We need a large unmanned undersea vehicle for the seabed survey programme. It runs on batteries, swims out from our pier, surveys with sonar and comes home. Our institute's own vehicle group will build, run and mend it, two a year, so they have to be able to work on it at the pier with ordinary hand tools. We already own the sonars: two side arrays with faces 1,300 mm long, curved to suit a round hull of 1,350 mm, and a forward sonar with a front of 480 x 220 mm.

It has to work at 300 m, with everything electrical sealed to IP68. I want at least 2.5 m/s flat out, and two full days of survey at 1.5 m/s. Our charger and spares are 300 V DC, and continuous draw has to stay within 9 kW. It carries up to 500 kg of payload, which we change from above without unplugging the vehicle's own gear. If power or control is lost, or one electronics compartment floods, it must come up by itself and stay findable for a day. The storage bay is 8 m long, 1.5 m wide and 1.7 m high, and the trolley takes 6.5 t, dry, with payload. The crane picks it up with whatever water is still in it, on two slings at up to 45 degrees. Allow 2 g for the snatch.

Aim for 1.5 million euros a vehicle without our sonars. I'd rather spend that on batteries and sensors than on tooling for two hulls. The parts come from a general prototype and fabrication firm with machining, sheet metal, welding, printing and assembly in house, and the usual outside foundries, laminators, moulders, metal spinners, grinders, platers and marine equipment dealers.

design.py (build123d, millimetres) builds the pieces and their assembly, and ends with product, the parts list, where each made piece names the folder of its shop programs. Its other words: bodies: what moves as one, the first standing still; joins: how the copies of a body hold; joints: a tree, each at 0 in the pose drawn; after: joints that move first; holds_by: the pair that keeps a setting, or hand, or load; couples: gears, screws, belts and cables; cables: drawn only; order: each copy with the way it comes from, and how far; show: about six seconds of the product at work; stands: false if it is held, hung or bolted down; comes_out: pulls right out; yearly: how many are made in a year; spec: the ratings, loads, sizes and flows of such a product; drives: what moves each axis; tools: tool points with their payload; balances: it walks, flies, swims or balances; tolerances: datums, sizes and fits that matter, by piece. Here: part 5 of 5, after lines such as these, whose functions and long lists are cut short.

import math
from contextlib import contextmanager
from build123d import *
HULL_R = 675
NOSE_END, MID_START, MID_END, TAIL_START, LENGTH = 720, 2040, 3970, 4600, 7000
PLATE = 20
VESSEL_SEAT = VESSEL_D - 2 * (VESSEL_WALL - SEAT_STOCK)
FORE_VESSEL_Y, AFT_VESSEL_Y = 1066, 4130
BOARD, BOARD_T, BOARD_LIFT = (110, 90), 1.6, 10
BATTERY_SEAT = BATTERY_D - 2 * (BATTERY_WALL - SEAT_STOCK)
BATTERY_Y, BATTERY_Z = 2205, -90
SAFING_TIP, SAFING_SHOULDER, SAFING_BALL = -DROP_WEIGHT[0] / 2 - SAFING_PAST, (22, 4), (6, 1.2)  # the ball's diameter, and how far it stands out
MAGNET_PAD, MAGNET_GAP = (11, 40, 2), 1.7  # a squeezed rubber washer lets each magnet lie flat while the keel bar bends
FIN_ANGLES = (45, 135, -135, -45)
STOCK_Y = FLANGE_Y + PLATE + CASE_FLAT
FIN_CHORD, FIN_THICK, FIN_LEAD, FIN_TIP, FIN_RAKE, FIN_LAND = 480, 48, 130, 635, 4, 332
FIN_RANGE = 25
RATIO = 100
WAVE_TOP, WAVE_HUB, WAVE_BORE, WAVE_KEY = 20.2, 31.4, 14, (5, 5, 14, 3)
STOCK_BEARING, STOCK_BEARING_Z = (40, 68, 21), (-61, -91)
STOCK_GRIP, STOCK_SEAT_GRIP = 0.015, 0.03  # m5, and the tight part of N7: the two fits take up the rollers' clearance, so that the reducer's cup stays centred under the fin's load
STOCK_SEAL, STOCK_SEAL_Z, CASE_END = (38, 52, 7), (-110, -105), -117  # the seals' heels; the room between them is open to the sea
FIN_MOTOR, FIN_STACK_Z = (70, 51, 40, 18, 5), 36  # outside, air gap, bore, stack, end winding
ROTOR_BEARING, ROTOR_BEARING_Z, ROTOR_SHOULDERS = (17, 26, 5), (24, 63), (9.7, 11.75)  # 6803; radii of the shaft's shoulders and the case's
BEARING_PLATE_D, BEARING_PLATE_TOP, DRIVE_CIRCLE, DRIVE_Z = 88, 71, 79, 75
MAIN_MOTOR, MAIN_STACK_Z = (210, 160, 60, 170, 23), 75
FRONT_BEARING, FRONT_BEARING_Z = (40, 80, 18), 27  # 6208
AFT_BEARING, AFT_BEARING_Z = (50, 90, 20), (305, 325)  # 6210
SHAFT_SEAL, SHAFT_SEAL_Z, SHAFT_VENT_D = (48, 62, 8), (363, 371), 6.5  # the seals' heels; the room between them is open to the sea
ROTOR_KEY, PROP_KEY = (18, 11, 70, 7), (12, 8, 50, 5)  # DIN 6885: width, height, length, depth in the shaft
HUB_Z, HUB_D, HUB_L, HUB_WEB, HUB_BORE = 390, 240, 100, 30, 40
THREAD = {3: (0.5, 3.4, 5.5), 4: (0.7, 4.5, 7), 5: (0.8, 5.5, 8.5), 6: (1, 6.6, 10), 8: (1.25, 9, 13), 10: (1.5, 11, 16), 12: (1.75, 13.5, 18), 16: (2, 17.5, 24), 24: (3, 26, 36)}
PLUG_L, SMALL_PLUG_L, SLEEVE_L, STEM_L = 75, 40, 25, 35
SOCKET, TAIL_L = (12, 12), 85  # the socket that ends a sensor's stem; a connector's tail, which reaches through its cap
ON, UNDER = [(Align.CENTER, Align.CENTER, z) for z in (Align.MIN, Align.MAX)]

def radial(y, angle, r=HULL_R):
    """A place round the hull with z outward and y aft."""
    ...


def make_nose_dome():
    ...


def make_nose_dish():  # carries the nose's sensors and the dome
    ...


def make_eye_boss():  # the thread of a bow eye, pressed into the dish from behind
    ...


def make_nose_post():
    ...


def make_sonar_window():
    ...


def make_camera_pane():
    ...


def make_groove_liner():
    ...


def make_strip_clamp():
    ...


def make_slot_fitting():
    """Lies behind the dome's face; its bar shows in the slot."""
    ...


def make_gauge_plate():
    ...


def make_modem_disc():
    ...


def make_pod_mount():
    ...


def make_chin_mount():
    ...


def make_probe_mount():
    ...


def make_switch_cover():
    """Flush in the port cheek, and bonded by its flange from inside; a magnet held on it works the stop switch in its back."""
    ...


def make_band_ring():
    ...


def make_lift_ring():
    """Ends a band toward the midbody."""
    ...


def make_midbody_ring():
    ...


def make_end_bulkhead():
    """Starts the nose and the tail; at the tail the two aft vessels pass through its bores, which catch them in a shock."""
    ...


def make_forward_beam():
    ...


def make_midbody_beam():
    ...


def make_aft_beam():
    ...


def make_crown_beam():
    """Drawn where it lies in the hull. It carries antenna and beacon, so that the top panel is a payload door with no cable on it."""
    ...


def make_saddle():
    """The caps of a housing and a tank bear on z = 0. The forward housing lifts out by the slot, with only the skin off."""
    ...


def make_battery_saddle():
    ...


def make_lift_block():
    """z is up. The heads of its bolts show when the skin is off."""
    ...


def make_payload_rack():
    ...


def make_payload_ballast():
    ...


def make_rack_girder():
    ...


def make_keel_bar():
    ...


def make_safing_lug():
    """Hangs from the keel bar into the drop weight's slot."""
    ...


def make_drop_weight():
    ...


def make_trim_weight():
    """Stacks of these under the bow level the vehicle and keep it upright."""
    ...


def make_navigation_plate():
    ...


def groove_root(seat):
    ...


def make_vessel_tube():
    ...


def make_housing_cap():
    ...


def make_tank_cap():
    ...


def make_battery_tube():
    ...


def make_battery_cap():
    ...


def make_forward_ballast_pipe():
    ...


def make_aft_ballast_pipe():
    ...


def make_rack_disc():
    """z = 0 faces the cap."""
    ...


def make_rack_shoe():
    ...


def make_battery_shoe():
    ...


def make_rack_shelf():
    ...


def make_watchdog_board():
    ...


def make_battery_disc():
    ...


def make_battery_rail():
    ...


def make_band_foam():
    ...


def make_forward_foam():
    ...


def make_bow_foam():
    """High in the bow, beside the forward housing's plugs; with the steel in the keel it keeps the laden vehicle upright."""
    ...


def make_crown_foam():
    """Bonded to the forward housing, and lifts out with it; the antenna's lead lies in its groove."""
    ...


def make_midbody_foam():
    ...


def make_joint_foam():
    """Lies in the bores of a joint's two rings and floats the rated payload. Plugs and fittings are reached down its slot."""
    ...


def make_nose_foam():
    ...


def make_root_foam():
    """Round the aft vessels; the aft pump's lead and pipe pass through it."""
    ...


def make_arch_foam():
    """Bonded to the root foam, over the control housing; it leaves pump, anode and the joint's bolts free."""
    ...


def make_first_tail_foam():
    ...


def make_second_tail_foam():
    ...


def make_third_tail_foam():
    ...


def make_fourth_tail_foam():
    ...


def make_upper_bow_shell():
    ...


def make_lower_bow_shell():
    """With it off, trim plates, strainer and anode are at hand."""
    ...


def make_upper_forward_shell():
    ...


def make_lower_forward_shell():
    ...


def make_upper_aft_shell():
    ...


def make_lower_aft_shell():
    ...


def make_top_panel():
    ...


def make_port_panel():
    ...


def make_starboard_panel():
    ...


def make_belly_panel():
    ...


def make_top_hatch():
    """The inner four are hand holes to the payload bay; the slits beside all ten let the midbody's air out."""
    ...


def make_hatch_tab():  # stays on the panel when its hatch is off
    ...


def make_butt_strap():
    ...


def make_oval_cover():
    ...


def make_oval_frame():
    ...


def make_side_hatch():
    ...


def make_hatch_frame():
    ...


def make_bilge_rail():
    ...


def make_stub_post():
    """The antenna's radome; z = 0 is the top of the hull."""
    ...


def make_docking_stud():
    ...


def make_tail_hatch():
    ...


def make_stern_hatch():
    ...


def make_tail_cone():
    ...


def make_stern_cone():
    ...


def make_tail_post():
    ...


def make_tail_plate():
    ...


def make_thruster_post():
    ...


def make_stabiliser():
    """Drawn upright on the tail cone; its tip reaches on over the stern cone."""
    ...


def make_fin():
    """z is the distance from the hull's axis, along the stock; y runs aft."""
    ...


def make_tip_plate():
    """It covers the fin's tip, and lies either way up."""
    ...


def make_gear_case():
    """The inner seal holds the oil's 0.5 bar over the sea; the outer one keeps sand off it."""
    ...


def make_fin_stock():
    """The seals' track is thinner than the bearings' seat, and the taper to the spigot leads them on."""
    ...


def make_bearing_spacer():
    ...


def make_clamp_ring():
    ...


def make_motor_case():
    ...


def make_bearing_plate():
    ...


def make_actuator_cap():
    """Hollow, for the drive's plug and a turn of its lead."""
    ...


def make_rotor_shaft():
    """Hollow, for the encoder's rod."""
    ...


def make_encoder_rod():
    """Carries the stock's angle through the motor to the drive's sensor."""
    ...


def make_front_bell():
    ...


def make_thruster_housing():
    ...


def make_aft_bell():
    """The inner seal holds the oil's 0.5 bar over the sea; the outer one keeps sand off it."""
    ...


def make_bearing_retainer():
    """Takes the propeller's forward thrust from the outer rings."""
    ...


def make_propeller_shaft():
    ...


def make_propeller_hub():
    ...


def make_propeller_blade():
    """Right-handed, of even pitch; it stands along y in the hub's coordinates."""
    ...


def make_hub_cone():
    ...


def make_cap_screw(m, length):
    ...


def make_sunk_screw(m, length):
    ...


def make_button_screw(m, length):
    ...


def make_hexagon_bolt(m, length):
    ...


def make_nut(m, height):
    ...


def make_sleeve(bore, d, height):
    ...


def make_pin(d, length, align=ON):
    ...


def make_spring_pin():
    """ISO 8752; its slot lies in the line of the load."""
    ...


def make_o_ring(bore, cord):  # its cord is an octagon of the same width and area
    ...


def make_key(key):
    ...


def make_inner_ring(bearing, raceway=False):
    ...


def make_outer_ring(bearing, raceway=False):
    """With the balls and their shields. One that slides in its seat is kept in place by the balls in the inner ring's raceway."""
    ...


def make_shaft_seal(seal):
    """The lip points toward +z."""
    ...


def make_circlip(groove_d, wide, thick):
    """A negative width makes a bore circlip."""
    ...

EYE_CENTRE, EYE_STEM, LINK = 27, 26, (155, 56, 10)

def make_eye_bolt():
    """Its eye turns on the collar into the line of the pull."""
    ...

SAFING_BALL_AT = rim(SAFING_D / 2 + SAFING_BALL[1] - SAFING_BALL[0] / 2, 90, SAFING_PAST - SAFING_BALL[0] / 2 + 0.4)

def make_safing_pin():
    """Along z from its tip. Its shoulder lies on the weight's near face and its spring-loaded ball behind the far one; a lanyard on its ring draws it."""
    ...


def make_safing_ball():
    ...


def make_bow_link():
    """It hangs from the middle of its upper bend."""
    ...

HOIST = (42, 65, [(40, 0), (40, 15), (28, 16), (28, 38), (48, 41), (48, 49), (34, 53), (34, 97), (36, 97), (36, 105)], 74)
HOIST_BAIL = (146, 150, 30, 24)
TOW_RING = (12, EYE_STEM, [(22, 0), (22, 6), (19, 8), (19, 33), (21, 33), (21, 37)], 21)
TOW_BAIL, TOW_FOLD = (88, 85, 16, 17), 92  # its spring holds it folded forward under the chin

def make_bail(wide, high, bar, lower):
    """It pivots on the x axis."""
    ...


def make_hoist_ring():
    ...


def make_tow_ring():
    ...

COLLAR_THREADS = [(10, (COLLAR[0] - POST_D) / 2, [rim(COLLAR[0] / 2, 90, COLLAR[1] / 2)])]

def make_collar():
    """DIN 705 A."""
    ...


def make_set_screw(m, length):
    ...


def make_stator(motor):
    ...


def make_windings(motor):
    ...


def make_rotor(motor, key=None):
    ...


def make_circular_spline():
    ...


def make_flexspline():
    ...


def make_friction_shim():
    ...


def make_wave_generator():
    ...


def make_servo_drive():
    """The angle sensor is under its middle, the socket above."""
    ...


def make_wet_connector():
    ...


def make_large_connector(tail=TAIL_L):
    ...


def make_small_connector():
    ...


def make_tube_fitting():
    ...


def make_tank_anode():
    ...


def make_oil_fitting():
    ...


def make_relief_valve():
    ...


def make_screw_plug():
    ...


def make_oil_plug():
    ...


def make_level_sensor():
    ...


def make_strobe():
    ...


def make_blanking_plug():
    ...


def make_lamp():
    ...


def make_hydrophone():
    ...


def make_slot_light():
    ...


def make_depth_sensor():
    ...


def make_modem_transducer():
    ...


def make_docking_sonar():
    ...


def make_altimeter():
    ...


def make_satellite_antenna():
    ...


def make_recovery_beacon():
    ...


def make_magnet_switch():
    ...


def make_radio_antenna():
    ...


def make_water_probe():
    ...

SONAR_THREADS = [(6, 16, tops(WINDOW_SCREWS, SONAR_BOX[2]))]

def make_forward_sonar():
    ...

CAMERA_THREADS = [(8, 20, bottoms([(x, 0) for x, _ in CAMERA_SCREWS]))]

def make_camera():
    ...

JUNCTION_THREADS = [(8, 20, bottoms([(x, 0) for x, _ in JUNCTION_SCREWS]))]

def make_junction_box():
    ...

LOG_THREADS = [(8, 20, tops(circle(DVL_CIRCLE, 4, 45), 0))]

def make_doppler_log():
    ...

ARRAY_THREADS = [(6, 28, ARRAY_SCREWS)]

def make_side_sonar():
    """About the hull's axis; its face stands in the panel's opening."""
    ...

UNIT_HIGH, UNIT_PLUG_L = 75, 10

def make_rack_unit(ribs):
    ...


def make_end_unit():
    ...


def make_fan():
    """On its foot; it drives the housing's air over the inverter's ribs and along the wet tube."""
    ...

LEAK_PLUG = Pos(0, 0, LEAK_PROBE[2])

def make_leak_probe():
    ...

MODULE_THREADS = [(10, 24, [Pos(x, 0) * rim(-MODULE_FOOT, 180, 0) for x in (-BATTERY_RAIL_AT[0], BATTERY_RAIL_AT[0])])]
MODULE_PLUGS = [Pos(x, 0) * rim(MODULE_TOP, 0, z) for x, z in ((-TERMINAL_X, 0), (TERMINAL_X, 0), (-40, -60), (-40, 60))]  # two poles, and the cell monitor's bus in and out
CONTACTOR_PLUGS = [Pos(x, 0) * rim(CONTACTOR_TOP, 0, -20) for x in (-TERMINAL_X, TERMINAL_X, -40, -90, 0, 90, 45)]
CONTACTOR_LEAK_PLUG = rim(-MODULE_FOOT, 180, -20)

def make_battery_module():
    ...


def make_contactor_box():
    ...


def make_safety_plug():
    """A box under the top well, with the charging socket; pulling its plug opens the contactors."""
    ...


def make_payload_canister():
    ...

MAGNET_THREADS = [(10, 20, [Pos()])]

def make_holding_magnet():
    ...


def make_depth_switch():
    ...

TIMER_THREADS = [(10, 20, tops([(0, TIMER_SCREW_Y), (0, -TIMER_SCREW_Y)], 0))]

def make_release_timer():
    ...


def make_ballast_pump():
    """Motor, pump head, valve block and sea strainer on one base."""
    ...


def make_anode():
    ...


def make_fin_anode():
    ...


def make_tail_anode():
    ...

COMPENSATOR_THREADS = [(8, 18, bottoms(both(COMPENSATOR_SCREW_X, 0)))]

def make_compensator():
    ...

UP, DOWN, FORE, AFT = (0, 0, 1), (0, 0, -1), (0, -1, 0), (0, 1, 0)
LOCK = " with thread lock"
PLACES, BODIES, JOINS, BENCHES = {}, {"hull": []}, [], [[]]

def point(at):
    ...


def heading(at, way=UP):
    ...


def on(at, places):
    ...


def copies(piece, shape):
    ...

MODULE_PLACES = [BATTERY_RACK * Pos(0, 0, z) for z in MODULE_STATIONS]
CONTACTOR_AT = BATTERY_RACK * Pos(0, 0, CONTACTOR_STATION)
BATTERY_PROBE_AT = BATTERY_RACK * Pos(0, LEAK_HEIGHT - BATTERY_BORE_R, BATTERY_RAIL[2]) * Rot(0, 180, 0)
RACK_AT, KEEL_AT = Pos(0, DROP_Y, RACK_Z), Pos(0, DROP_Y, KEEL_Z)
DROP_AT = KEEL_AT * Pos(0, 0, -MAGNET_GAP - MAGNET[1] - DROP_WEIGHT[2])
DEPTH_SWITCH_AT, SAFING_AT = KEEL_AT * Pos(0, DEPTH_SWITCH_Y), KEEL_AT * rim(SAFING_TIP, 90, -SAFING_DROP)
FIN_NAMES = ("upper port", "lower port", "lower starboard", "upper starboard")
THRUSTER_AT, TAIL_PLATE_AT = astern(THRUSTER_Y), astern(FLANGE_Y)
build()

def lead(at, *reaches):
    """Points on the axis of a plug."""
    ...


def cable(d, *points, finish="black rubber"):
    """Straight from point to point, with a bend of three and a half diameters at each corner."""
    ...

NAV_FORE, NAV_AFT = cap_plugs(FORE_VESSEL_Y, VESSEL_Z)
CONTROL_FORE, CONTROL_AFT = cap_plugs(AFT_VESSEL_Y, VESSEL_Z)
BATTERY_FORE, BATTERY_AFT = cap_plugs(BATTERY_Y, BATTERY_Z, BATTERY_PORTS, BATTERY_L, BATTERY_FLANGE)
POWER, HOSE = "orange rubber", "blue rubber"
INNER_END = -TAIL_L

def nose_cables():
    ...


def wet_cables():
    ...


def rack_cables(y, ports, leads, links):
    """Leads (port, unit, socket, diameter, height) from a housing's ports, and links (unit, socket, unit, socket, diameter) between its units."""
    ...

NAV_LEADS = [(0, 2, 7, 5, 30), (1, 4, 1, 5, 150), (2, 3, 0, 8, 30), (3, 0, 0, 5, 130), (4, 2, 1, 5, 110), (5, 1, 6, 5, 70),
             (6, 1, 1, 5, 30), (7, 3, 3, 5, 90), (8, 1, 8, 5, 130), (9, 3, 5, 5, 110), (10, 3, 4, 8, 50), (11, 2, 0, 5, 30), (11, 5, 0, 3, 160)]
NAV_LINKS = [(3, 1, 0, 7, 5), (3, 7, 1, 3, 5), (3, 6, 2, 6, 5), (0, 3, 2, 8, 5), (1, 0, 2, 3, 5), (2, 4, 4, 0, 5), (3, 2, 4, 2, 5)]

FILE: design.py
# Units of the control housing: watchdog, vehicle computer, inverter, converter, backup supply, leak probe, fan
CONTROL_LEADS = [(0, 1, 8, 5, 130), (1, 1, 3, 5, 70), (1, 4, 3, 4, 150), (2, 0, 0, 5, 30), (3, 1, 0, 5, 90), (3, 0, 4, 3, 100), (4, 2, 6, 12, 130),
                 (5, 0, 1, 4, 90), (5, 1, 7, 4, 110), (5, 4, 1, 4, 110), (5, 0, 4, 3, 70), (6, 3, 3, 6, 150), (7, 3, 8, 8, 50), (8, 3, 6, 6, 110), (9, 3, 2, 6, 110), (10, 2, 0, 12, 150), (11, 3, 0, 6, 30)]
CONTROL_LINKS = [(2, 8, 3, 1, 8), (3, 5, 4, 2, 5), (4, 0, 0, 3, 5), (3, 4, 1, 1, 5), (1, 6, 0, 2, 5), (1, 2, 2, 7, 5), (0, 4, 5, 0, 3), (3, 7, 6, 0, 3)]

def battery_cables():
    def arch(d, first, last, high, finish):
        (x0, y0, z0), (x1, y1, z1) = lead(first, 15)[0], lead(last, 15)[0]
        return cable(d, (x0, y0, z0), (x0, y0, BATTERY_Z + high), (x1, y1, BATTERY_Z + high), (x1, y1, z1), finish=finish)

    modules, box = [on(at, MODULE_PLUGS) for at in MODULE_PLACES], on(CONTACTOR_AT, CONTACTOR_PLUGS)
    cables = [arch(10, a[1], b[0], 330, POWER) for a, b in zip(modules, modules[1:])] + [arch(10, modules[-1][1], box[1], 330, POWER), arch(10, modules[0][0], box[0], 360, POWER)]
    cables += [arch(5, a[3], b[2], 310, "blue plastic") for a, b in zip(modules, [*modules[1:], box])]
    for at, plug, d in zip(BATTERY_AFT, box[3:], (8, 12, 10)):  # each runs 300 forward over the modules and back, for plugging with the cap off
        (x, y, z), end = lead(at, INNER_END)[0], lead(plug, 15)[0]
        cables.append(cable(d, (x, y, z), (x, y - 45, z), (x, y - 130, z + 55), (x, y - 300, z + 55), (x, y - 300, z - 30), (x, y - 160, z - 30), (x, y - 130, z - 20), (x, end[1], z - 20), end, finish=POWER))
    (x0, y0, z0), (x1, y1, z1) = lead(BATTERY_FORE[1], INNER_END)[0], lead(box[6], 15)[0]
    cables.append(cable(8, (x0, y0, z0), (x0, y0 + 60, z0), (x1, y0 + 150, z0 + 70), (x1, y1 - 150, z0 + 70), (x1, y1 - 70, z0), (x1, y1, z0), (x1, y1, z1), finish=POWER))
    probe, socket = lead(BATTERY_PROBE_AT * LEAK_PLUG, UNIT_PLUG_L)[0], lead(CONTACTOR_AT * CONTACTOR_LEAK_PLUG, 15)[0]
    return [*cables, cable(3, probe, (*socket[:2], probe[2]), socket, finish="blue plastic")]


# ======================================================================== Parts list

ALLOY, SHEET, STAINLESS, ACETAL = "aluminium 6061-T6", "aluminium 5052-H32", "stainless steel 316", "acetal (POM)"
LIGHT, DARK, FIN_GREY, ANODISED, BRIGHT = "#a3abb8 paint", "#63666b paint", "#8d9199 paint", "#55585c anodised aluminium", "stainless steel"
MADE = {
    (SHEET, LIGHT): "Nose dome, Top panel, Port panel, Starboard panel, Belly panel, Top hatch, Side hatch",
    (SHEET, DARK): "Upper bow shell, Lower bow shell, Upper forward shell, Lower forward shell, Upper aft shell, Lower aft shell, Oval cover, Tail cone, Stern cone",
    (SHEET, "aluminium"): "Nose dish, Hatch tab, Hatch frame, Butt strap, Oval frame",
    (ALLOY, ANODISED): "Nose post, Gauge plate, Pod mount, Chin mount, Probe mount, Band ring, Lift ring, Midbody ring, End bulkhead, Forward beam, Midbody beam, Aft beam, Crown beam, Saddle, Battery saddle, "
                       "Payload rack, Rack girder, Navigation plate, Vessel tube, Housing cap, Tank cap, Battery tube, Battery cap, Tail post, Tail plate, Thruster post, Gear case, Motor case, "
                       "Actuator cap, Front bell, Thruster housing, Aft bell, Propeller hub, Hub cone",
    (ALLOY, "aluminium"): "Rack disc, Rack shelf, Battery disc, Battery rail, Bearing plate, Bearing spacer, Bearing retainer",
    (ALLOY, FIN_GREY): "Fin, Tip plate",
    ("phenolic laminate", LIGHT): "Groove liner, Stabiliser",
    (STAINLESS, BRIGHT): "Lift block, Fin stock, Rotor shaft, Encoder rod, Clamp ring, Propeller shaft, Eye boss, Safing lug, Forward ballast pipe, Aft ballast pipe",
    (STAINLESS, "blackened steel"): "Docking stud",
    ("mild steel S235", "#3a3c40 paint"): "Keel bar, Drop weight, Trim weight, Payload ballast",
    (ACETAL, "#8f97a2 plastic"): "Slot fitting",
    ("TPU", "#8f97a2 plastic"): "Sonar window",
    (ACETAL, "white plastic"): "Modem disc, Rack shoe, Battery shoe",
    (ACETAL, "black plastic"): "Strip clamp",
    (ALLOY, "black paint"): "Bilge rail",
    ("acrylic", "#26301f plastic"): "Camera pane",
    ("aluminium A356", "black paint"): "Propeller blade",
    ("PA12", LIGHT): "Switch cover, Stub post",
    ("PA12", DARK): "Tail hatch, Stern hatch",
    ("foam", "#e3c04a plastic"): "Band foam, Forward foam, Bow foam, Arch foam, Crown foam, Joint foam, Midbody foam, Nose foam, Root foam, First tail foam, Second tail foam, Third tail foam, Fourth tail foam",
    ("FR4", "green plastic"): "Watchdog board",
}
SCREW_STANDARDS = {"Cap screw": "ISO4762", "Sunk screw": "ISO10642", "Button screw": "ISO7380", "Hexagon bolt": "ISO4017", "Tie rod": "ROD", "Nut": "ISO4032", "Thin nut": "ISO4035",
                   "Set screw": "ISO4026", "Washer": "ISO7089"}


def male(m, length, pitch=None):
    return [{"male": True, "d": m, "pitch": pitch or THREAD[m][0], "from": [0, 0, 0], "to": [0, 0, -length]}]


def female(sets):
    return [{"male": False, "d": m, "pitch": THREAD[m][0], "from": list(at.position), "to": list((at * Pos(0, 0, -depth)).position)} for m, depth, places in sets for at in places]


def bought(name, material, finish, grams, threads=None):
    return {"bought": name, "material": material, "finish": finish, "grams": grams, **({"threads": threads} if threads else {})}


def rolling_bearing(number, sizes, grams, kind="ball"):
    name = "{} bearing {}, {} x {} x {}".format(kind, number, *sizes)
    return {f"Bearing {number} {race} ring": bought(name, "bearing steel", "bright steel", round(share * grams)) for race, share in (("inner", 0.3), ("outer", 0.7))}


def circlip(name, grams):
    return {**bought(name, "spring steel", "blackened spring steel", grams), "flexible": True}


FIN_MOTOR_NAME = "frameless torque motor 70 x 18, bore 40, 1.25 N m, Hall sensors"
THRUSTER_NAME = "frameless torque motor 210 x 170, bore 60, 300 V, 150 N m at 450 rpm, Hall sensors"
REDUCER_NAME = "strain wave reducer, cup component set 32, 100 to 1, 137 N m"
BOW_EYE_NAME = "swivel eye bolt M12 with welded long link 10 x 155, 750 kg in any direction, duplex stainless steel"
HOIST_NAME = "swivel hoist ring M42 with pivoting bail, 12.5 t, duplex stainless steel"
TOW_RING_NAME = "swivel hoist ring M12 with pivoting bail and retaining spring, 750 kg in any direction, duplex stainless steel"
SAFING_PIN_NAME = "detent pin 16 x 240 with shoulder, spring-loaded ball, pull ring and lanyard, draws at 75 N, stainless A4"
STEM, BLACK = male(16, STEM_L - SOCKET[1]), "black plastic"
BOUGHT = {
    "Fin motor stator": bought(FIN_MOTOR_NAME, "laminated silicon steel", "steel", 161),
    "Fin motor windings": bought(FIN_MOTOR_NAME, "copper, potted", "copper", 113),
    "Fin motor rotor": bought(FIN_MOTOR_NAME, "steel ring with neodymium magnets", "nickel", 113),
    "Thruster stator": bought(THRUSTER_NAME, "laminated silicon steel", "steel", 17000),
    "Thruster windings": bought(THRUSTER_NAME, "copper, potted", "copper", 3300),
    "Thruster rotor": bought(THRUSTER_NAME, "steel hub with neodymium magnets", "nickel", 17000),
    "Circular spline": bought(REDUCER_NAME, "cast iron", "grey steel", 445),
    "Flexspline": bought(REDUCER_NAME, "alloy steel", "bright steel", 178),
    "Wave generator": bought(REDUCER_NAME, "bearing steel", "bright steel", 267),
    "Servo drive": bought("servo drive board 48 V 25 A, CAN, with 14 bit on-axis magnetic encoder, pressure tolerant", "FR4", "green plastic", 45),
    "Reducer screw M5x20" + LOCK: {"bought": "ISO4762 M5x20"},  # class 12.9; they lie in oil
    "Reducer screw M5x25" + LOCK: {"bought": "ISO4762 M5x25"},
    "Friction shim": bought("diamond-coated friction shim 50 x 26 x 0.2, 8 holes on 40", "spring steel", "nickel", 2),
    "Spring pin": bought("slotted spring pin ISO 8752 8 x 45, heavy duty, stainless A4, 21.46 kN", STAINLESS, BRIGHT, 10),
    "Grooved pin": bought("grooved pin ISO 8745 12 x 40, grooved over half its length, stainless A4", STAINLESS, BRIGHT, 35),
    "Safing pin": bought(SAFING_PIN_NAME, STAINLESS, BRIGHT, 449),
    "Safing ball": bought(SAFING_PIN_NAME, STAINLESS, BRIGHT, 1),
    "Magnet pad": bought("rubber washer 11 x 40 x 2, EPDM 70 Shore A", "rubber EPDM", "black rubber", 3),
    "Backup supply": bought("backup supply 24 V 5 A with lithium iron phosphate battery 180 Wh, charger, protection, thermistor, two fused outputs and remote switch", ALLOY, "#3d6fb0 paint", 2400),
    "Radio modem": bought("UHF radio modem, 24 V 12 W, Ethernet", ALLOY, "black anodised aluminium", 1300),
    "Fan": bought("axial fan 70 x 25 on a foot, 24 V 4 W", "PBT-GF30", BLACK, 110),
    "Leak probe": bought("two-electrode water leak probe with keyed plug", "ABS", BLACK, 8),
    "Depth switch": bought("pressure switch, closes at 0.5 bar, 24 V 5 A, 600 m, with two wet-mate sockets", STAINLESS, BRIGHT, 260, female(MAGNET_THREADS)),
    "Recovery beacon": bought("self-powered recovery beacon, flasher and VHF, 10 days on its own cells, 600 m", "titanium grade 2", BRIGHT, 170, STEM),
    "Encoder magnet": {"bought": "MAGNET 6x3"},  # magnetised across its diameter
    **rolling_bearing("NCF3008", STOCK_BEARING, 290, "full complement cylindrical roller"), **rolling_bearing(6208, FRONT_BEARING, 370), **rolling_bearing(6210, AFT_BEARING, 460),
    "Bearing 6803 inner ring": {"bought": "BEARING 6803"},
    "Bearing 6803 outer ring": {"bought": "BEARING 6803"},
    "Shaft seal 38": bought("rotary shaft seal 38 x 52 x 7, short pressure lip, 5 bar, nbr, stainless spring", "rubber", "black rubber", 17),
    "Shaft seal 48": bought("rotary shaft seal 48 x 62 x 8, short pressure lip, 5 bar, nbr, stainless spring", "rubber", "black rubber", 23),
    "Shaft circlip 14": circlip("shaft circlip DIN 471 14 x 1, groove 13.4 x 1.1", 0.6),
    "Shaft circlip 40": circlip("shaft circlip DIN 471 40 x 1.75, groove 37.5 x 1.85", 6),
    "Shaft circlip 50": circlip("shaft circlip DIN 471 50 x 2, groove 47 x 2.15", 10),
    "Shaft circlip 60": circlip("shaft circlip DIN 471 60 x 2, groove 57 x 2.15", 13),
    "Bore circlip 68": circlip("bore circlip DIN 472 68 x 2.5, groove 71 x 2.65", 18),
    "Key 5x5x14": bought("parallel key DIN6885 A 5 x 5 x 14, stainless A4", STAINLESS, BRIGHT, 2.5),
    "Key 12x8x50": bought("parallel key DIN6885 A 12 x 8 x 50, stainless A4", STAINLESS, BRIGHT, 36),
    "Key 18x11x70": bought("parallel key DIN6885 A 18 x 11 x 70, stainless A4", STAINLESS, BRIGHT, 103),
    "Spacer 3x4": bought("round spacer M3 x 4, bore 3.2, outside 6, aluminium", ALLOY, "aluminium", 0.2),
    "Spacer 3x10": bought("round spacer M3 x 10, bore 3.2, outside 6, aluminium", ALLOY, "aluminium", 0.5),
    "Collar": bought("set collar DIN 705 A 40, stainless A4", STAINLESS, BRIGHT, 260, female(COLLAR_THREADS)),
    "Eye bolt": bought("swivel eye bolt M12, 750 kg in any direction, duplex stainless steel", STAINLESS, BRIGHT, 190, male(12, EYE_STEM)),
    "Bow eye": bought(BOW_EYE_NAME, STAINLESS, BRIGHT, 190, male(12, EYE_STEM)),
    "Bow link": bought(BOW_EYE_NAME, STAINLESS, "blackened steel", 215),
    "Hoist ring": bought(HOIST_NAME, STAINLESS, "blackened steel", 4600, male(*HOIST[:2], 4.5)),
    "Hoist bail": bought(HOIST_NAME, STAINLESS, "blackened steel", 2100),
    "Tow ring": bought(TOW_RING_NAME, STAINLESS, "blackened steel", 380, male(*TOW_RING[:2])),
    "Tow bail": bought(TOW_RING_NAME, STAINLESS, BRIGHT, 360),
    "Wet connector": bought("wet-mate bulkhead connector M16 with keyed plug, 600 V 50 A, 300 bar", STAINLESS, "black rubber", 190, male(16, 20)),
    "Coaxial connector": bought("wet-mate coaxial bulkhead connector M16 with keyed plug, 50 ohm, 300 bar", STAINLESS, "black rubber", 190, male(16, 20)),
    "Large connector": bought("wet-mate bulkhead connector M24 with keyed plug, 600 V 100 A, with signal contacts, 300 bar", STAINLESS, "black rubber", 480, male(24, 28)),
    "Thruster connector": bought("wet-mate bulkhead connector M24 with keyed plug and flying leads, 600 V 100 A, with signal contacts, 300 bar", STAINLESS, "black rubber", 430, male(24, 28)),
    "Small connector": bought("wet-mate bulkhead connector M10 with keyed plug, 300 V 20 A, 300 bar", STAINLESS, "black rubber", 45, male(10, 10)),
    "Tube fitting": bought("compression fitting M16 for 14 mm tube, 200 bar, stainless A4", STAINLESS, BRIGHT, 80, male(16, 18)),
    "Tank anode": bought("sealed screw plug M16 with zinc pencil anode 12 x 200", "zinc", "zinc", 205, male(16, 14)),
    "Tank relief valve": bought("pressure relief valve M16, opens at 9 bar over the outside, stainless A4", STAINLESS, BRIGHT, 110, male(16, 18)),
    "Oil fitting": bought("hose fitting M10 for 8 mm oil hose, stainless A4", STAINLESS, BRIGHT, 24, male(10, 9)),
    "Relief valve": bought("pressure relief valve M16, opens at 2 bar over the outside, stainless A4", STAINLESS, BRIGHT, 110, male(16, 18)),
    "Screw plug": bought("sealed screw plug M16, stainless A4", STAINLESS, BRIGHT, 58, male(16, 14)),
    "Oil plug": bought("sealed screw plug M10, stainless A4", STAINLESS, BRIGHT, 14, male(10, 9)),
    "Blanking plug": bought("blanking plug M10, white nylon", "PA6", "white plastic", 2, male(10, 8)),
    "Level sensor": bought("absolute pressure and temperature sensor M16, 0 to 10 bar, 24 V", STAINLESS, BRIGHT, 100, male(16, 20)),
    "Strobe": bought("recovery strobe, 24 V 2 W, 600 m", STAINLESS, BRIGHT, 420, STEM),
    "Lamp": bought("flush underwater lamp, 24 V 10 W", STAINLESS, "blackened steel", 110, STEM),
    "Slot light": bought("underwater docking light, 24 V 5 W", STAINLESS, "blackened steel", 100, STEM),
    "Hydrophone": bought("flush hydrophone with preamplifier, 24 V", "polyurethane", "#9aa2ae plastic", 70, STEM),
    "Depth sensor": bought("pressure sensor 0 to 40 bar, 24 V", STAINLESS, BRIGHT, 150, STEM),
    "Modem transducer": bought("acoustic modem transducer, 24 V 20 W", "polyurethane", "#2b2118 plastic", 130, STEM),
    "Docking sonar": bought("docking sonar head 140, 24 V 8 W", "polyurethane", "#55595f plastic", 500, STEM),
    "Altimeter": bought("echo altimeter 200 kHz, 24 V 3 W", "polyurethane", BLACK, 350, STEM),
    "Satellite antenna": bought("GPS receiver and Iridium modem in one antenna, 24 V 2 W, 600 m", "polyurethane", BLACK, 520, STEM),
    "Radio antenna": bought("potted UHF antenna with wet-mate coaxial socket, 600 m", "polyurethane", BLACK, 180),
    "Magnet switch": bought("potted reed stop switch 16 x 25 with wet-mate socket, 24 V", STAINLESS, BRIGHT, 25),
    "Water probe": bought("conductivity and temperature probe, 24 V", "titanium grade 2", BRIGHT, 210),
    "Forward sonar": bought("forward-looking multibeam sonar, 48 V 60 W, 600 m", ALLOY, "black anodised aluminium", 42000, female(SONAR_THREADS)),
    "Camera": bought("underwater camera, 24 V 6 W, 600 m", ALLOY, "black anodised aluminium", 3200, female(CAMERA_THREADS)),
    "Junction box": bought("oil-filled junction box with 14 wet-mate sockets", ACETAL, BLACK, 3300, female(JUNCTION_THREADS)),
    "Doppler log": bought("Doppler velocity log 300 kHz, 24 V 8 W, 600 m", ALLOY, "blue anodised aluminium", 8000, female(LOG_THREADS)),
    "Side sonar": bought("side-looking sonar array, conformal, 48 V 80 W", "polyurethane", "#3c3d40 plastic", 36000, female(ARRAY_THREADS)),
    "Payload canister": bought("payload recorder in pressure canister, 48 V 100 W, 600 m", ALLOY, "black anodised aluminium", 40000),
    "Battery module": bought("lithium-ion module 50 V 400 Ah, 20 kWh, with protection, thermistors and fuse, non-propagating", ALLOY, "#3d6fb0 paint", 165000, female(MODULE_THREADS)),
    "Contactor box": bought("battery management unit with two contactors 450 V 100 A, fuses, precharge and insulation monitor", ALLOY, "#d9772b paint", 24000, female(MODULE_THREADS)),
    "Safety plug": bought("deck box with safety plug and capped charging socket 300 V 40 A, 600 m", ACETAL, BLACK, 2900),
    "Converter": bought("DC converter 300 V to 48 V 60 A and 24 V 15 A, fused outputs, CAN hub", ALLOY, "aluminium", 4200),
    "Thruster inverter": bought("brushless motor inverter 300 V 60 A, CAN, safe torque off", ALLOY, "black anodised aluminium", 3900),
    "Vehicle computer": bought("vehicle control computer, 24 V 25 W, Ethernet and CAN", ALLOY, "black anodised aluminium", 2600),
    "Mission computer": bought("autonomy computer, 24 V 45 W, Ethernet", ALLOY, "black anodised aluminium", 2800),
    "Sonar processor": bought("sonar processor, 48 V 60 W, Ethernet", ALLOY, "blue anodised aluminium", 3000),
    "Inertial navigator": bought("fibre-optic inertial navigator, 24 V 15 W", ALLOY, "blue anodised aluminium", 4500),
    "Holding magnet": bought("potted permanent holding magnet 230 x 38, 7000 N without current, two release coils 24 V 34 W, each enough alone", "mild steel S235", "nickel", 11300, female(MAGNET_THREADS)),
    "Release timer": bought("self-powered release timer with its own lithium cells, armed below 5 m, trips at its set time or at 33 bar, two outputs 24 V 1.5 A, 600 m", "titanium grade 2", BRIGHT, 1200, female(TIMER_THREADS)),
    "Ballast pump": bought("sea water ballast pump with brushless drive, shut-off and relief valves and strainer, 48 V 450 W, 5 l/min at 35 bar", STAINLESS, BRIGHT, 11000),
    "Anode": bought("bolt-on zinc anode 170 x 210", "zinc", "zinc", 7400),
    "Fin anode": bought("zinc disc anode 40 x 8", "zinc", "zinc", 50),
    "Tail anode": bought("zinc propeller cone anode 106 x 30", "zinc", "zinc", 1150),
    "Compensator": bought("spring-loaded oil compensator 0.3 l, 0.5 bar, with level scale and three self-sealing nipples", ACETAL, BLACK, 700, female(COMPENSATOR_THREADS)),
}


def parts_list():
    pieces = {name: {"folder": name.lower().replace(" ", "_"), "material": material, "finish": finish} for (material, finish), names in MADE.items() for name in names.split(", ")}
    for name in PLACES:
        kind, _, size = name.removesuffix(LOCK).rpartition(" ")
        if kind in SCREW_STANDARDS:
            pieces[name] = {"bought": f"{SCREW_STANDARDS[kind]} {size}", "material": STAINLESS, "finish": BRIGHT}
        elif kind == "O-ring":
            pieces[name] = {"bought": f"ORING {size}", "material": "rubber NBR"}
    return pieces | BOUGHT


def fin_joints():
    joints, couples, drives = [], [], []
    for n, (name, a) in enumerate(zip(FIN_NAMES, FIN_ANGLES), 1):
        axis = {"type": "hinge", "on": "hull", "at": point(radial(STOCK_Y, a, FIN_LAND)), "axis": heading(radial(STOCK_Y, a))}
        joints += [{"name": name + " fin", "moves": name + " fin", **axis, "range": [-FIN_RANGE, FIN_RANGE]}, {"name": name + " rotor", "moves": name + " rotor", **axis}]
        couples.append({"follows": name + " rotor", "drive": name + " fin", "ratio": -RATIO, "between": [f"Wave generator-{n}", f"Flexspline-{n}"], "unit": True})
        drives.append({"joint": name + " fin", "by": [f"Fin motor stator-{n}", f"Fin motor rotor-{n}"], "rated": 67, "peak": 150, "speed": 30})
    return joints, couples, drives


def steer(pitch, yaw, turns):
    """The X tail mixes both orders into all four fins."""
    mix = (pitch + yaw, pitch - yaw, -pitch - yaw, yaw - pitch)
    return {"move": {"propeller": 360 * turns, **{name + " fin": angle for name, angle in zip(FIN_NAMES, mix)}}, "seconds": 1.5, "steady": True}


FIN_JOINTS, FIN_COUPLES, FIN_DRIVES = fin_joints()
SAFING_OUT = HULL_R - SAFING_TIP  # clear of the hull's side

if __name__ == "__main__":
    assembly = Compound(children=[
        *copies("Battery cap", make_battery_cap()),  # Battery cap
        *copies("O-ring 838x5", make_o_ring(groove_root(BATTERY_SEAT), 5)),  # O-ring 838x5
        *copies("Relief valve", make_relief_valve()),  # Relief valve
        *copies("Large connector", make_large_connector()),  # Large connector
        *copies("Screw plug", make_screw_plug()),  # Screw plug
        *copies("Battery rail", make_battery_rail()),  # Battery rail
        *copies("Battery disc", make_battery_disc()),  # Battery disc
        *copies("Sunk screw M10x35", make_sunk_screw(10, 35)),  # Sunk screw M10x35
        *copies("Battery shoe", make_battery_shoe()),  # Battery shoe
        *copies("Sunk screw M10x50", make_sunk_screw(10, 50)),  # Sunk screw M10x50
        *copies("Leak probe", make_leak_probe()),  # Leak probe
        *copies("Cap screw M5x20", make_cap_screw(5, 20)),  # Cap screw M5x20
        *copies("Cap screw M10x30", make_cap_screw(10, 30)),  # Cap screw M10x30
        *copies("Battery module", make_battery_module()),  # Battery module
        *copies("Contactor box", make_contactor_box()),  # Contactor box
        *copies("Battery tube", make_battery_tube()),  # Battery tube
        *copies("Cap screw M10x60", make_cap_screw(10, 60)),  # Cap screw M10x60
        *copies("Wet connector", make_wet_connector()),  # Wet connector
        *copies("Battery saddle", make_battery_saddle()),  # Battery saddle
        *copies("Cap screw M12x45", make_cap_screw(12, 45)),  # Cap screw M12x45
        *copies("Payload rack", make_payload_rack()),  # Payload rack
        *copies("Rack girder", make_rack_girder()),  # Rack girder
        *copies("Sunk screw M10x40", make_sunk_screw(10, 40)),  # Sunk screw M10x40
        *copies("Payload canister", make_payload_canister()),  # Payload canister
        *copies("Safety plug", make_safety_plug()),  # Safety plug
        *copies("Tie rod M12x216", make_pin(12, 216, UNDER)),  # Tie rod M12x216
        *copies("Payload ballast", make_payload_ballast()),  # Payload ballast
        *copies("Washer M12", make_sleeve(13, 24, 2.5)),  # Washer M12
        *copies("Nut M12", make_nut(12, 10.8)),  # Nut M12
        *copies("Keel bar", make_keel_bar()),  # Keel bar
        *copies("Magnet pad", make_sleeve(*MAGNET_PAD)),  # Magnet pad
        *copies("Holding magnet", make_holding_magnet()),  # Holding magnet
        *copies("Depth switch", make_depth_switch()),  # Depth switch
        *copies("Release timer", make_release_timer()),  # Release timer
        *copies("Safing lug", make_safing_lug()),  # Safing lug
        *copies("Sunk screw M10x40 with thread lock", make_sunk_screw(10, 40)),  # Sunk screw M10x40 with thread lock
        *copies("Cap screw M10x40", make_cap_screw(10, 40)),  # Cap screw M10x40
        *copies("Midbody foam", make_midbody_foam()),  # Midbody foam
        *copies("Tie rod M12x1680", make_pin(12, 1680, UNDER)),  # Tie rod M12x1680
        *copies("Midbody beam", make_midbody_beam()),  # Midbody beam
        *copies("Sunk screw M10x80", make_sunk_screw(10, 80)),  # Sunk screw M10x80
        *copies("Crown beam", make_crown_beam()),  # Crown beam
        *copies("Sunk screw M10x60", make_sunk_screw(10, 60)),  # Sunk screw M10x60
        *copies("Midbody ring", make_midbody_ring()),  # Midbody ring
        *copies("Sunk screw M12x65", make_sunk_screw(12, 65)),  # Sunk screw M12x65
        *copies("Forward beam", make_forward_beam()),  # Forward beam
        *copies("Lift ring", make_lift_ring()),  # Lift ring
        *copies("Grooved pin", make_pin(12, 40)),  # Grooved pin
        *copies("Hexagon bolt M12x65", make_hexagon_bolt(12, 65)),  # Hexagon bolt M12x65
        *copies("Lift block", make_lift_block()),  # Lift block
        *copies("Cap screw M16x160 with thread lock", make_cap_screw(16, 160)),  # Cap screw M16x160 with thread lock
        *copies("Saddle", make_saddle()),  # Saddle
        *copies("Housing cap", make_housing_cap()),  # Housing cap
        *copies("O-ring 450x5", make_o_ring(groove_root(VESSEL_SEAT), 5)),  # O-ring 450x5
        *copies("Coaxial connector", make_wet_connector()),  # Coaxial connector
        *copies("Rack shelf", make_rack_shelf()),  # Rack shelf
        *copies("Rack disc", make_rack_disc()),  # Rack disc
        *copies("Sunk screw M8x25", make_sunk_screw(8, 25)),  # Sunk screw M8x25
        *copies("Rack shoe", make_rack_shoe()),  # Rack shoe
        *copies("Cap screw M8x25", make_cap_screw(8, 25)),  # Cap screw M8x25
        *copies("Inertial navigator", make_rack_unit(3)),  # Inertial navigator
        *copies("Cap screw M5x16", make_cap_screw(5, 16)),  # Cap screw M5x16
        *copies("Sonar processor", make_rack_unit(9)),  # Sonar processor
        *copies("Mission computer", make_rack_unit(6)),  # Mission computer
        *copies("Converter", make_rack_unit(9)),  # Converter
        *copies("Radio modem", make_end_unit()),  # Radio modem
        *copies("Vessel tube", make_vessel_tube()),  # Vessel tube
        *copies("Crown foam", make_crown_foam()),  # Crown foam
        *copies("Tank cap", make_tank_cap()),  # Tank cap
        *copies("Level sensor", make_level_sensor()),  # Level sensor
        *copies("Tube fitting", make_tube_fitting()),  # Tube fitting
        *copies("Tank relief valve", make_relief_valve()),  # Tank relief valve
        *copies("Tank anode", make_tank_anode()),  # Tank anode
        *copies("Ballast pump", make_ballast_pump()),  # Ballast pump
        *copies("Anode", make_anode()),  # Anode
        *copies("Cap screw M8x30", make_cap_screw(8, 30)),  # Cap screw M8x30
        *copies("Forward ballast pipe", make_forward_ballast_pipe()),  # Forward ballast pipe
        *copies("Navigation plate", make_navigation_plate()),  # Navigation plate
        *copies("Doppler log", make_doppler_log()),  # Doppler log
        *copies("Cap screw M8x35", make_cap_screw(8, 35)),  # Cap screw M8x35
        *copies("Tie rod M12x316", make_pin(12, 316, UNDER)),  # Tie rod M12x316
        *copies("Trim weight", make_trim_weight()),  # Trim weight
        *copies("Forward foam", make_forward_foam()),  # Forward foam
        *copies("Bow foam", make_bow_foam()),  # Bow foam
        *copies("Joint foam", make_joint_foam()),  # Joint foam
        *copies("Tie rod M12x1280", make_pin(12, 1280, UNDER)),  # Tie rod M12x1280
        *copies("Band ring", make_band_ring()),  # Band ring
        *copies("Aft beam", make_aft_beam()),  # Aft beam
        *copies("Spacer 3x10", make_sleeve(3.2, 6, BOARD_LIFT)),  # Spacer 3x10
        *copies("Watchdog board", make_watchdog_board()),  # Watchdog board
        *copies("Cap screw M3x20", make_cap_screw(3, 20)),  # Cap screw M3x20
        *copies("Fan", make_fan()),  # Fan
        *copies("Vehicle computer", make_rack_unit(6)),  # Vehicle computer
        *copies("Thruster inverter", make_rack_unit(12)),  # Thruster inverter
        *copies("Backup supply", make_end_unit()),  # Backup supply
        *copies("Band foam", make_band_foam()),  # Band foam
        *copies("Tie rod M12x660", make_pin(12, 660, UNDER)),  # Tie rod M12x660
        *copies("Nose dish", make_nose_dish()),  # Nose dish
        *copies("Eye boss", make_eye_boss()),  # Eye boss
        *copies("Nose post", make_nose_post()),  # Nose post
        *copies("Sunk screw M12x35", make_sunk_screw(12, 35)),  # Sunk screw M12x35
        *copies("Pod mount", make_pod_mount()),  # Pod mount
        *copies("Chin mount", make_chin_mount()),  # Chin mount
        *copies("Probe mount", make_probe_mount()),  # Probe mount
        *copies("Camera", make_camera()),  # Camera
        *copies("Junction box", make_junction_box()),  # Junction box
        *copies("Nose foam", make_nose_foam()),  # Nose foam
        *copies("End bulkhead", make_end_bulkhead()),  # End bulkhead
        *copies("Tail post", make_tail_post()),  # Tail post
        *copies("Collar", make_collar()),  # Collar
        *copies("Set screw M10x12", make_set_screw(10, 12)),  # Set screw M10x12
        *copies("Root foam", make_root_foam()),  # Root foam
        *copies("Arch foam", make_arch_foam()),  # Arch foam
        *copies("Aft ballast pipe", make_aft_ballast_pipe()),  # Aft ballast pipe
        *copies("First tail foam", make_first_tail_foam()),  # First tail foam
        *copies("Second tail foam", make_second_tail_foam()),  # Second tail foam
        *copies("Third tail foam", make_third_tail_foam()),  # Third tail foam
        *copies("Fourth tail foam", make_fourth_tail_foam()),  # Fourth tail foam
        *copies("Lower bow shell", make_lower_bow_shell()),  # Lower bow shell
        *copies("Butt strap", make_butt_strap()),  # Butt strap
        *copies("Sunk screw M6x12", make_sunk_screw(6, 12)),  # Sunk screw M6x12
        *copies("Sunk screw M6x20", make_sunk_screw(6, 20)),  # Sunk screw M6x20
        *copies("Upper bow shell", make_upper_bow_shell()),  # Upper bow shell
        *copies("Lower forward shell", make_lower_forward_shell()),  # Lower forward shell
        *copies("Upper forward shell", make_upper_forward_shell()),  # Upper forward shell
        *copies("Oval frame", make_oval_frame()),  # Oval frame
        *copies("Oval cover", make_oval_cover()),  # Oval cover
        *copies("Lower aft shell", make_lower_aft_shell()),  # Lower aft shell
        *copies("Upper aft shell", make_upper_aft_shell()),  # Upper aft shell
        *copies("Eye bolt", make_eye_bolt()),  # Eye bolt
        *copies("Hoist ring", make_hoist_ring()),  # Hoist ring
        *copies("Hoist bail", make_bail(*HOIST_BAIL)),  # Hoist bail
        *copies("Tow ring", make_tow_ring()),  # Tow ring
        *copies("Tow bail", make_bail(*TOW_BAIL)),  # Tow bail
        *copies("Stub post", make_stub_post()),  # Stub post
        *copies("Radio antenna", make_radio_antenna()),  # Radio antenna
        *copies("Button screw M6x16", make_button_screw(6, 16)),  # Button screw M6x16
        *copies("Nose dome", make_nose_dome()),  # Nose dome
        *copies("Slot fitting", make_slot_fitting()),  # Slot fitting
        *copies("Washer M8", make_sleeve(8.4, 16, 1.6)),  # Washer M8
        *copies("Button screw M8x25", make_button_screw(8, 25)),  # Button screw M8x25
        *copies("Slot light", make_slot_light()),  # Slot light
        *copies("Gauge plate", make_gauge_plate()),  # Gauge plate
        *copies("Sunk screw M6x16", make_sunk_screw(6, 16)),  # Sunk screw M6x16
        *copies("Depth sensor", make_depth_sensor()),  # Depth sensor
        *copies("Blanking plug", make_blanking_plug()),  # Blanking plug
        *copies("Strobe", make_strobe()),  # Strobe
        *copies("Thin nut M16", make_nut(16, 8)),  # Thin nut M16
        *copies("Lamp", make_lamp()),  # Lamp
        *copies("Hydrophone", make_hydrophone()),  # Hydrophone
        *copies("Magnet switch", make_magnet_switch()),  # Magnet switch
        *copies("Switch cover", make_switch_cover()),  # Switch cover
        *copies("Groove liner", make_groove_liner()),  # Groove liner
        *copies("Button screw M5x10", make_button_screw(5, 10)),  # Button screw M5x10
        *copies("Strip clamp", make_strip_clamp()),  # Strip clamp
        *copies("Sunk screw M5x20", make_sunk_screw(5, 20)),  # Sunk screw M5x20
        *copies("Camera pane", make_camera_pane()),  # Camera pane
        *copies("Modem transducer", make_modem_transducer()),  # Modem transducer
        *copies("Modem disc", make_modem_disc()),  # Modem disc
        *copies("Sunk screw M5x35", make_sunk_screw(5, 35)),  # Sunk screw M5x35
        *copies("Docking sonar", make_docking_sonar()),  # Docking sonar
        *copies("Altimeter", make_altimeter()),  # Altimeter
        *copies("Water probe", make_water_probe()),  # Water probe
        *copies("Forward sonar", make_forward_sonar()),  # Forward sonar
        *copies("Cap screw M8x20 with thread lock", make_cap_screw(8, 20)),  # Cap screw M8x20 with thread lock
        *copies("Sonar window", make_sonar_window()),  # Sonar window
        *copies("Washer M6", make_sleeve(6.4, 12, 1.6)),  # Washer M6
        *copies("Cap screw M6x35 with thread lock", make_cap_screw(6, 35)),  # Cap screw M6x35 with thread lock
        *copies("Bow link", make_bow_link()),  # Bow link
        *copies("Bow eye", make_eye_bolt()),  # Bow eye
        *copies("Tail cone", make_tail_cone()),  # Tail cone
        *copies("Stabiliser", make_stabiliser()),  # Stabiliser
        *copies("Tail plate", make_tail_plate()),  # Tail plate
        *copies("Gear case", make_gear_case()),  # Gear case
        *copies("Shaft seal 38", make_shaft_seal(STOCK_SEAL)),  # Shaft seal 38
        *copies("Oil fitting", make_oil_fitting()),  # Oil fitting
        *copies("Oil plug", make_oil_plug()),  # Oil plug
        *copies("Fin stock", make_fin_stock()),  # Fin stock
        *copies("Bearing NCF3008 inner ring", make_inner_ring(STOCK_BEARING)),  # Bearing NCF3008 inner ring
        *copies("Bearing NCF3008 outer ring", make_outer_ring(STOCK_BEARING)),  # Bearing NCF3008 outer ring
        *copies("Bearing spacer", make_bearing_spacer()),  # Bearing spacer
        *copies("Shaft circlip 40", make_circlip(37.5, 4.4, 1.75)),  # Shaft circlip 40
        *copies("Bore circlip 68", make_circlip(71, -6.1, 2.5)),  # Bore circlip 68
        *copies("Friction shim", make_friction_shim()),  # Friction shim
        *copies("Flexspline", make_flexspline()),  # Flexspline
        *copies("Clamp ring", make_clamp_ring()),  # Clamp ring
        *copies("Reducer screw M5x20 with thread lock", make_cap_screw(5, 20)),  # Reducer screw M5x20 with thread lock
        *copies("Circular spline", make_circular_spline()),  # Circular spline
        *copies("Reducer screw M5x25 with thread lock", make_cap_screw(5, 25)),  # Reducer screw M5x25 with thread lock
        *copies("Motor case", make_motor_case()),  # Motor case
        *copies("O-ring 116x2", make_o_ring(116, 2)),  # O-ring 116x2
        *copies("Fin motor stator", make_stator(FIN_MOTOR)),  # Fin motor stator
        *copies("Fin motor windings", make_windings(FIN_MOTOR)),  # Fin motor windings
        *copies("Rotor shaft", make_rotor_shaft()),  # Rotor shaft
        *copies("Fin motor rotor", make_rotor(FIN_MOTOR)),  # Fin motor rotor
        *copies("Bearing 6803 inner ring", make_inner_ring(ROTOR_BEARING)),  # Bearing 6803 inner ring
        *copies("Bearing 6803 outer ring", make_outer_ring(ROTOR_BEARING)),  # Bearing 6803 outer ring
        *copies("Bearing plate", make_bearing_plate()),  # Bearing plate
        *copies("Key 5x5x14", make_key(WAVE_KEY)),  # Key 5x5x14
        *copies("Wave generator", make_wave_generator()),  # Wave generator
        *copies("Shaft circlip 14", make_circlip(13.4, 2.1, 1)),  # Shaft circlip 14
        *copies("Cap screw M5x30", make_cap_screw(5, 30)),  # Cap screw M5x30

        *copies("Encoder rod", make_encoder_rod()),  # Encoder rod
        *copies("Encoder magnet", make_pin(6, 3)),  # Encoder magnet
        *copies("Spacer 3x4", make_sleeve(3.2, 6, DRIVE_Z - BEARING_PLATE_TOP)),  # Spacer 3x4
        *copies("Servo drive", make_servo_drive()),  # Servo drive
        *copies("Actuator cap", make_actuator_cap()),  # Actuator cap
        *copies("O-ring 92x2", make_o_ring(92, 2)),  # O-ring 92x2
        *copies("Small connector", make_small_connector()),  # Small connector
        *copies("Compensator", make_compensator()),  # Compensator
        *copies("Cap screw M8x35 with thread lock", make_cap_screw(8, 35)),  # Cap screw M8x35 with thread lock
        *copies("Thruster post", make_thruster_post()),  # Thruster post
        *copies("Cap screw M10x40 with thread lock", make_cap_screw(10, 40)),  # Cap screw M10x40 with thread lock
        *copies("Thruster housing", make_thruster_housing()),  # Thruster housing
        *copies("Thruster stator", make_stator(MAIN_MOTOR)),  # Thruster stator
        *copies("Thruster windings", make_windings(MAIN_MOTOR)),  # Thruster windings
        *copies("Aft bell", make_aft_bell()),  # Aft bell
        *copies("O-ring 207x3", make_o_ring(207, 3)),  # O-ring 207x3
        *copies("Shaft seal 48", make_shaft_seal(SHAFT_SEAL)),  # Shaft seal 48
        *copies("Propeller shaft", make_propeller_shaft()),  # Propeller shaft
        *copies("Bearing 6210 inner ring", make_inner_ring(AFT_BEARING)),  # Bearing 6210 inner ring
        *copies("Bearing 6210 outer ring", make_outer_ring(AFT_BEARING)),  # Bearing 6210 outer ring
        *copies("Shaft circlip 50", make_circlip(47, 5.1, 2)),  # Shaft circlip 50
        *copies("Bearing retainer", make_bearing_retainer()),  # Bearing retainer
        *copies("Cap screw M6x20 with thread lock", make_cap_screw(6, 20)),  # Cap screw M6x20 with thread lock
        *copies("Key 18x11x70", make_key(ROTOR_KEY)),  # Key 18x11x70
        *copies("Thruster rotor", make_rotor(MAIN_MOTOR, ROTOR_KEY)),  # Thruster rotor
        *copies("Shaft circlip 60", make_circlip(57, 5.8, 2)),  # Shaft circlip 60
        *copies("Bearing 6208 inner ring", make_inner_ring(FRONT_BEARING, raceway=True)),  # Bearing 6208 inner ring
        *copies("Bearing 6208 outer ring", make_outer_ring(FRONT_BEARING, raceway=True)),  # Bearing 6208 outer ring
        *copies("Front bell", make_front_bell()),  # Front bell
        *copies("Thruster connector", make_large_connector(0)),  # Thruster connector
        *copies("Cap screw M8x40", make_cap_screw(8, 40)),  # Cap screw M8x40
        *copies("Cap screw M10x45 with thread lock", make_cap_screw(10, 45)),  # Cap screw M10x45 with thread lock
        *copies("Sunk screw M12x45", make_sunk_screw(12, 45)),  # Sunk screw M12x45
        *copies("Cap screw M6x30 with thread lock", make_cap_screw(6, 30)),  # Cap screw M6x30 with thread lock
        *copies("Stern cone", make_stern_cone()),  # Stern cone
        *copies("Tail hatch", make_tail_hatch()),  # Tail hatch
        *copies("Stern hatch", make_stern_hatch()),  # Stern hatch
        *copies("Fin", make_fin()),  # Fin
        *copies("Spring pin", make_spring_pin()),  # Spring pin
        *copies("Tip plate", make_tip_plate()),  # Tip plate
        *copies("Button screw M6x20 with thread lock", make_button_screw(6, 20)),  # Button screw M6x20 with thread lock
        *copies("Fin anode", make_fin_anode()),  # Fin anode
        *copies("Sunk screw M6x16 with thread lock", make_sunk_screw(6, 16)),  # Sunk screw M6x16 with thread lock
        *copies("Key 12x8x50", make_key(PROP_KEY)),  # Key 12x8x50
        *copies("Propeller hub", make_propeller_hub()),  # Propeller hub
        *copies("Propeller blade", make_propeller_blade()),  # Propeller blade
        *copies("Cap screw M10x70 with thread lock", make_cap_screw(10, 70)),  # Cap screw M10x70 with thread lock
        *copies("Hub cone", make_hub_cone()),  # Hub cone
        *copies("Cap screw M16x80 with thread lock", make_cap_screw(16, 80)),  # Cap screw M16x80 with thread lock
        *copies("Tail anode", make_tail_anode()),  # Tail anode
        *copies("Cap screw M6x25 with thread lock", make_cap_screw(6, 25)),  # Cap screw M6x25 with thread lock
        *copies("Satellite antenna", make_satellite_antenna()),  # Satellite antenna
        *copies("Recovery beacon", make_recovery_beacon()),  # Recovery beacon
        *copies("Top panel", make_top_panel()),  # Top panel
        *copies("Hatch tab", make_hatch_tab()),  # Hatch tab
        *copies("Top hatch", make_top_hatch()),  # Top hatch
        *copies("Port panel", make_port_panel()),  # Port panel
        *copies("Side sonar", make_side_sonar()),  # Side sonar
        *copies("Sunk screw M6x25", make_sunk_screw(6, 25)),  # Sunk screw M6x25
        *copies("Hatch frame", make_hatch_frame()),  # Hatch frame
        *copies("Side hatch", make_side_hatch()),  # Side hatch
        *copies("Starboard panel", make_starboard_panel()),  # Starboard panel
        *copies("Belly panel", make_belly_panel()),  # Belly panel
        *copies("Bilge rail", make_bilge_rail()),  # Bilge rail
        *copies("Docking stud", make_docking_stud()),  # Docking stud
        *copies("Cap screw M10x50", make_cap_screw(10, 50)),  # Cap screw M10x50
        *copies("Drop weight", make_drop_weight()),  # Drop weight
        *copies("Safing pin", make_safing_pin()),  # Safing pin
        *copies("Safing ball", make_safing_ball()),  # Safing ball
    ])

product = {
    "name": "Large displacement unmanned undersea vehicle",
    "yearly": 2,
    "pieces": parts_list(),
    "bodies": BODIES,
    "joins": JOINS,
    "joints": [
        *FIN_JOINTS,
        {"name": "propeller", "type": "hinge", "on": "hull", "moves": "propeller", "at": point(THRUSTER_AT * Pos(0, 0, HUB_Z)), "axis": [0, -1, 0]},
        # The safing pin backs the magnets up in store and under the crane. Its lanyard draws it out to port once the vehicle floats; it goes back from the side, in the cradle.
        {"name": "safing pin", "type": "slide", "on": "hull", "moves": "safing pin", "at": point(SAFING_AT), "axis": [1, 0, 0], "range": [0, SAFING_OUT], "comes_out": True,
         "after": {"safing ball": SAFING_BALL[1]}},
        # The chamfer of the weight's hole presses the ball in against its spring, once the pin is pulled or pushed with 75 N.
        {"name": "safing ball", "type": "slide", "on": "safing pin", "moves": "safing ball", "at": point(SAFING_AT * SAFING_BALL_AT), "axis": heading(SAFING_AT * SAFING_BALL_AT, DOWN),
         "range": [0, SAFING_BALL[1]], "holds_by": ["Safing ball-1", "Safing pin-1"]},
        # Two permanent magnets carry the weight without current: 1.8 times what it pulls in a flooded 2 g lift. It falls clear of the hull when their coils cancel them. Only the fall is listed
        {"name": "drop weight", "type": "slide", "on": "hull", "moves": "drop weight", "at": point(DROP_AT), "axis": list(DOWN), "range": [0, 50], "comes_out": True,
         "after": {"safing pin": SAFING_OUT}, "holds_by": "load"},
    ],
    "couples": FIN_COUPLES,
    "drives": [*FIN_DRIVES, {"joint": "propeller", "by": ["Thruster stator-1", "Thruster rotor-1"], "rated": 150, "peak": 300, "speed": 2700}],
    # As drawn the vehicle hovers level in sea water with 85 and 81 l in its tanks, and its centre of gravity lies 39 under its centre of buoyancy.
    # The full payload takes the place of canisters and ballast bars, and fills the bay's 205 l. The vehicle then hovers with 26 and 18 l, and its centre of gravity lies 20 under:
    # 1150 N m right it, so the propeller heels it 7 degrees, or 15 at its peak. With the weight dropped 9 are left, and 7 with the tanks dry too, so it surfaces upright.
    "tools": [{"on": "Payload rack-1", "at": point(RACK_AT * Pos(0, 0, PLATE)), "payload_kg": 500}],
    "balances": True,  # it swims
    "stands": False,  # out of the water it hangs from its hoist rings or lies in a cradle
    # 300 V bus: six modules in series, 400 Ah, through the contactor box, 100 A. It feeds the thruster inverter (26 A, 61 A peak on a low pack) and both converters (7 A each)
    # through 100 A connectors and 16 mm2 cores, and is charged from the deck box.
    # 48 V: the aft converter, 60 A, feeds four fin drives (3 A, 6 A at their torque limit) and the aft pump (10 A); the forward one the forward pump, sonars and payloads.
    # 24 V: each converter, 15 A, feeds its computer and sensors; the forward one also the radio modem, the aft one the fan and the backup supply's charger.
    # Backup supply, 24 V 5 A, 180 Wh: one output feeds the watchdog board, whose logic, contactors' enable line and release coils (2.8 A for 5 s) have a fuse each. The other feeds the
    # satellite modem and, by the port trunk and the junction box, strobe and acoustic modem: 4 W on average, 40 hours with the contactors open. The recovery beacon has its own cells.
    # Start: the safety plug switches the backup supply on; the watchdog closes the contactors, and the computer's heartbeat must follow in two minutes.
    # Thruster: inverter to the front bell, phases and Hall sensors in one cable. Fins: a cable each with 48 V and CAN to the drive in the actuator, which reads Hall sensors and encoder.
    # Stop: the safety plug and the magnet switch break the contactors' interlock. The weight stays, for its magnets hold without current.
    # Abort: when the heartbeat stops, a leak probe is wet or the backup supply falls under 24 V (the board measures it; the pack cuts off at 20), the watchdog opens the contactors
    # and pulses the release coils until it is switched off. A short in the enable line blows its own fuse and ends in an abort. A short in the coils' lead blows theirs:
    # the board sees that, leaves the contactors closed and tells the computer to drive and pump the vehicle up.
    # Second release: the timer on the keel has its own cells, leads and coils. It drops the weight at the mission's end or at 320 m, whatever has become of the rest.
    # The depth switch lies in the watchdog's lead to the coils. It is open above 5 m, and the timer is disarmed there, so nothing can drop the weight on deck, under the crane or afloat.
    # Leak probes lie on the floors of both housings and of the battery; all three are wired to the watchdog's leak input, by spare pairs in the signal cables.
    # Nose sensors share the junction box and its trunk to the autonomy computer; the magnet switch's pair runs on through the converter to the battery. Ethernet joins the two housings by the starboard trunk.
    # Ballast: each tank is shut empty with air at 1 bar, so its pump always has 0.9 bar at its inlet. 100 l of sea water bring the air to 9.3 bar; that pressure tells the level.
    "cables": [
        *nose_cables(), *wet_cables(), *battery_cables(),
        *rack_cables(FORE_VESSEL_Y, NAV_FORE + NAV_AFT, NAV_LEADS, NAV_LINKS),
        *rack_cables(AFT_VESSEL_Y, CONTROL_FORE + CONTROL_AFT, CONTROL_LEADS, CONTROL_LINKS),
    ],
    "tolerances": {
        "together": [["Band ring", "End bulkhead"], ["Lift ring", "Midbody ring"], ["Fin", "Fin stock"], ["Gear case", "Tail plate"]],  # their pin holes are run through both at assembly
        "Propeller hub": {"general": "ISO 2768-mK", "datums": [[0, -60, 0], [0, -HUB_BORE / 2, HUB_L / 2]], "features": [{"at": [0, -HUB_BORE / 2, HUB_L / 2], "size": "H7"}]},
        "Gear case": {"features": [{"at": [(STOCK_BEARING[1] - STOCK_SEAT_GRIP) / 2, 0, STOCK_BEARING_Z[0]], "size": "JS6"}]},
        "Fin stock": {"features": [{"at": [(STOCK_BEARING[0] + STOCK_GRIP) / 2, 0, STOCK_BEARING_Z[0]], "size": "js5"}]},
    },
    "order": BENCHES[0],
    "show": [steer(FIN_RANGE, 0, 1.5), steer(-FIN_RANGE, 0, 3), steer(0, FIN_RANGE, 4.5), steer(0, 0, 6)],
    # The hull floods; IP68 and the depth hold for its housings, drives and sensors
    "spec": {"size": [None, LENGTH, None], "grams": 5_500_000, "volts": 300, "watts": 9000, "ip": 68, "depth_m": 300},
}
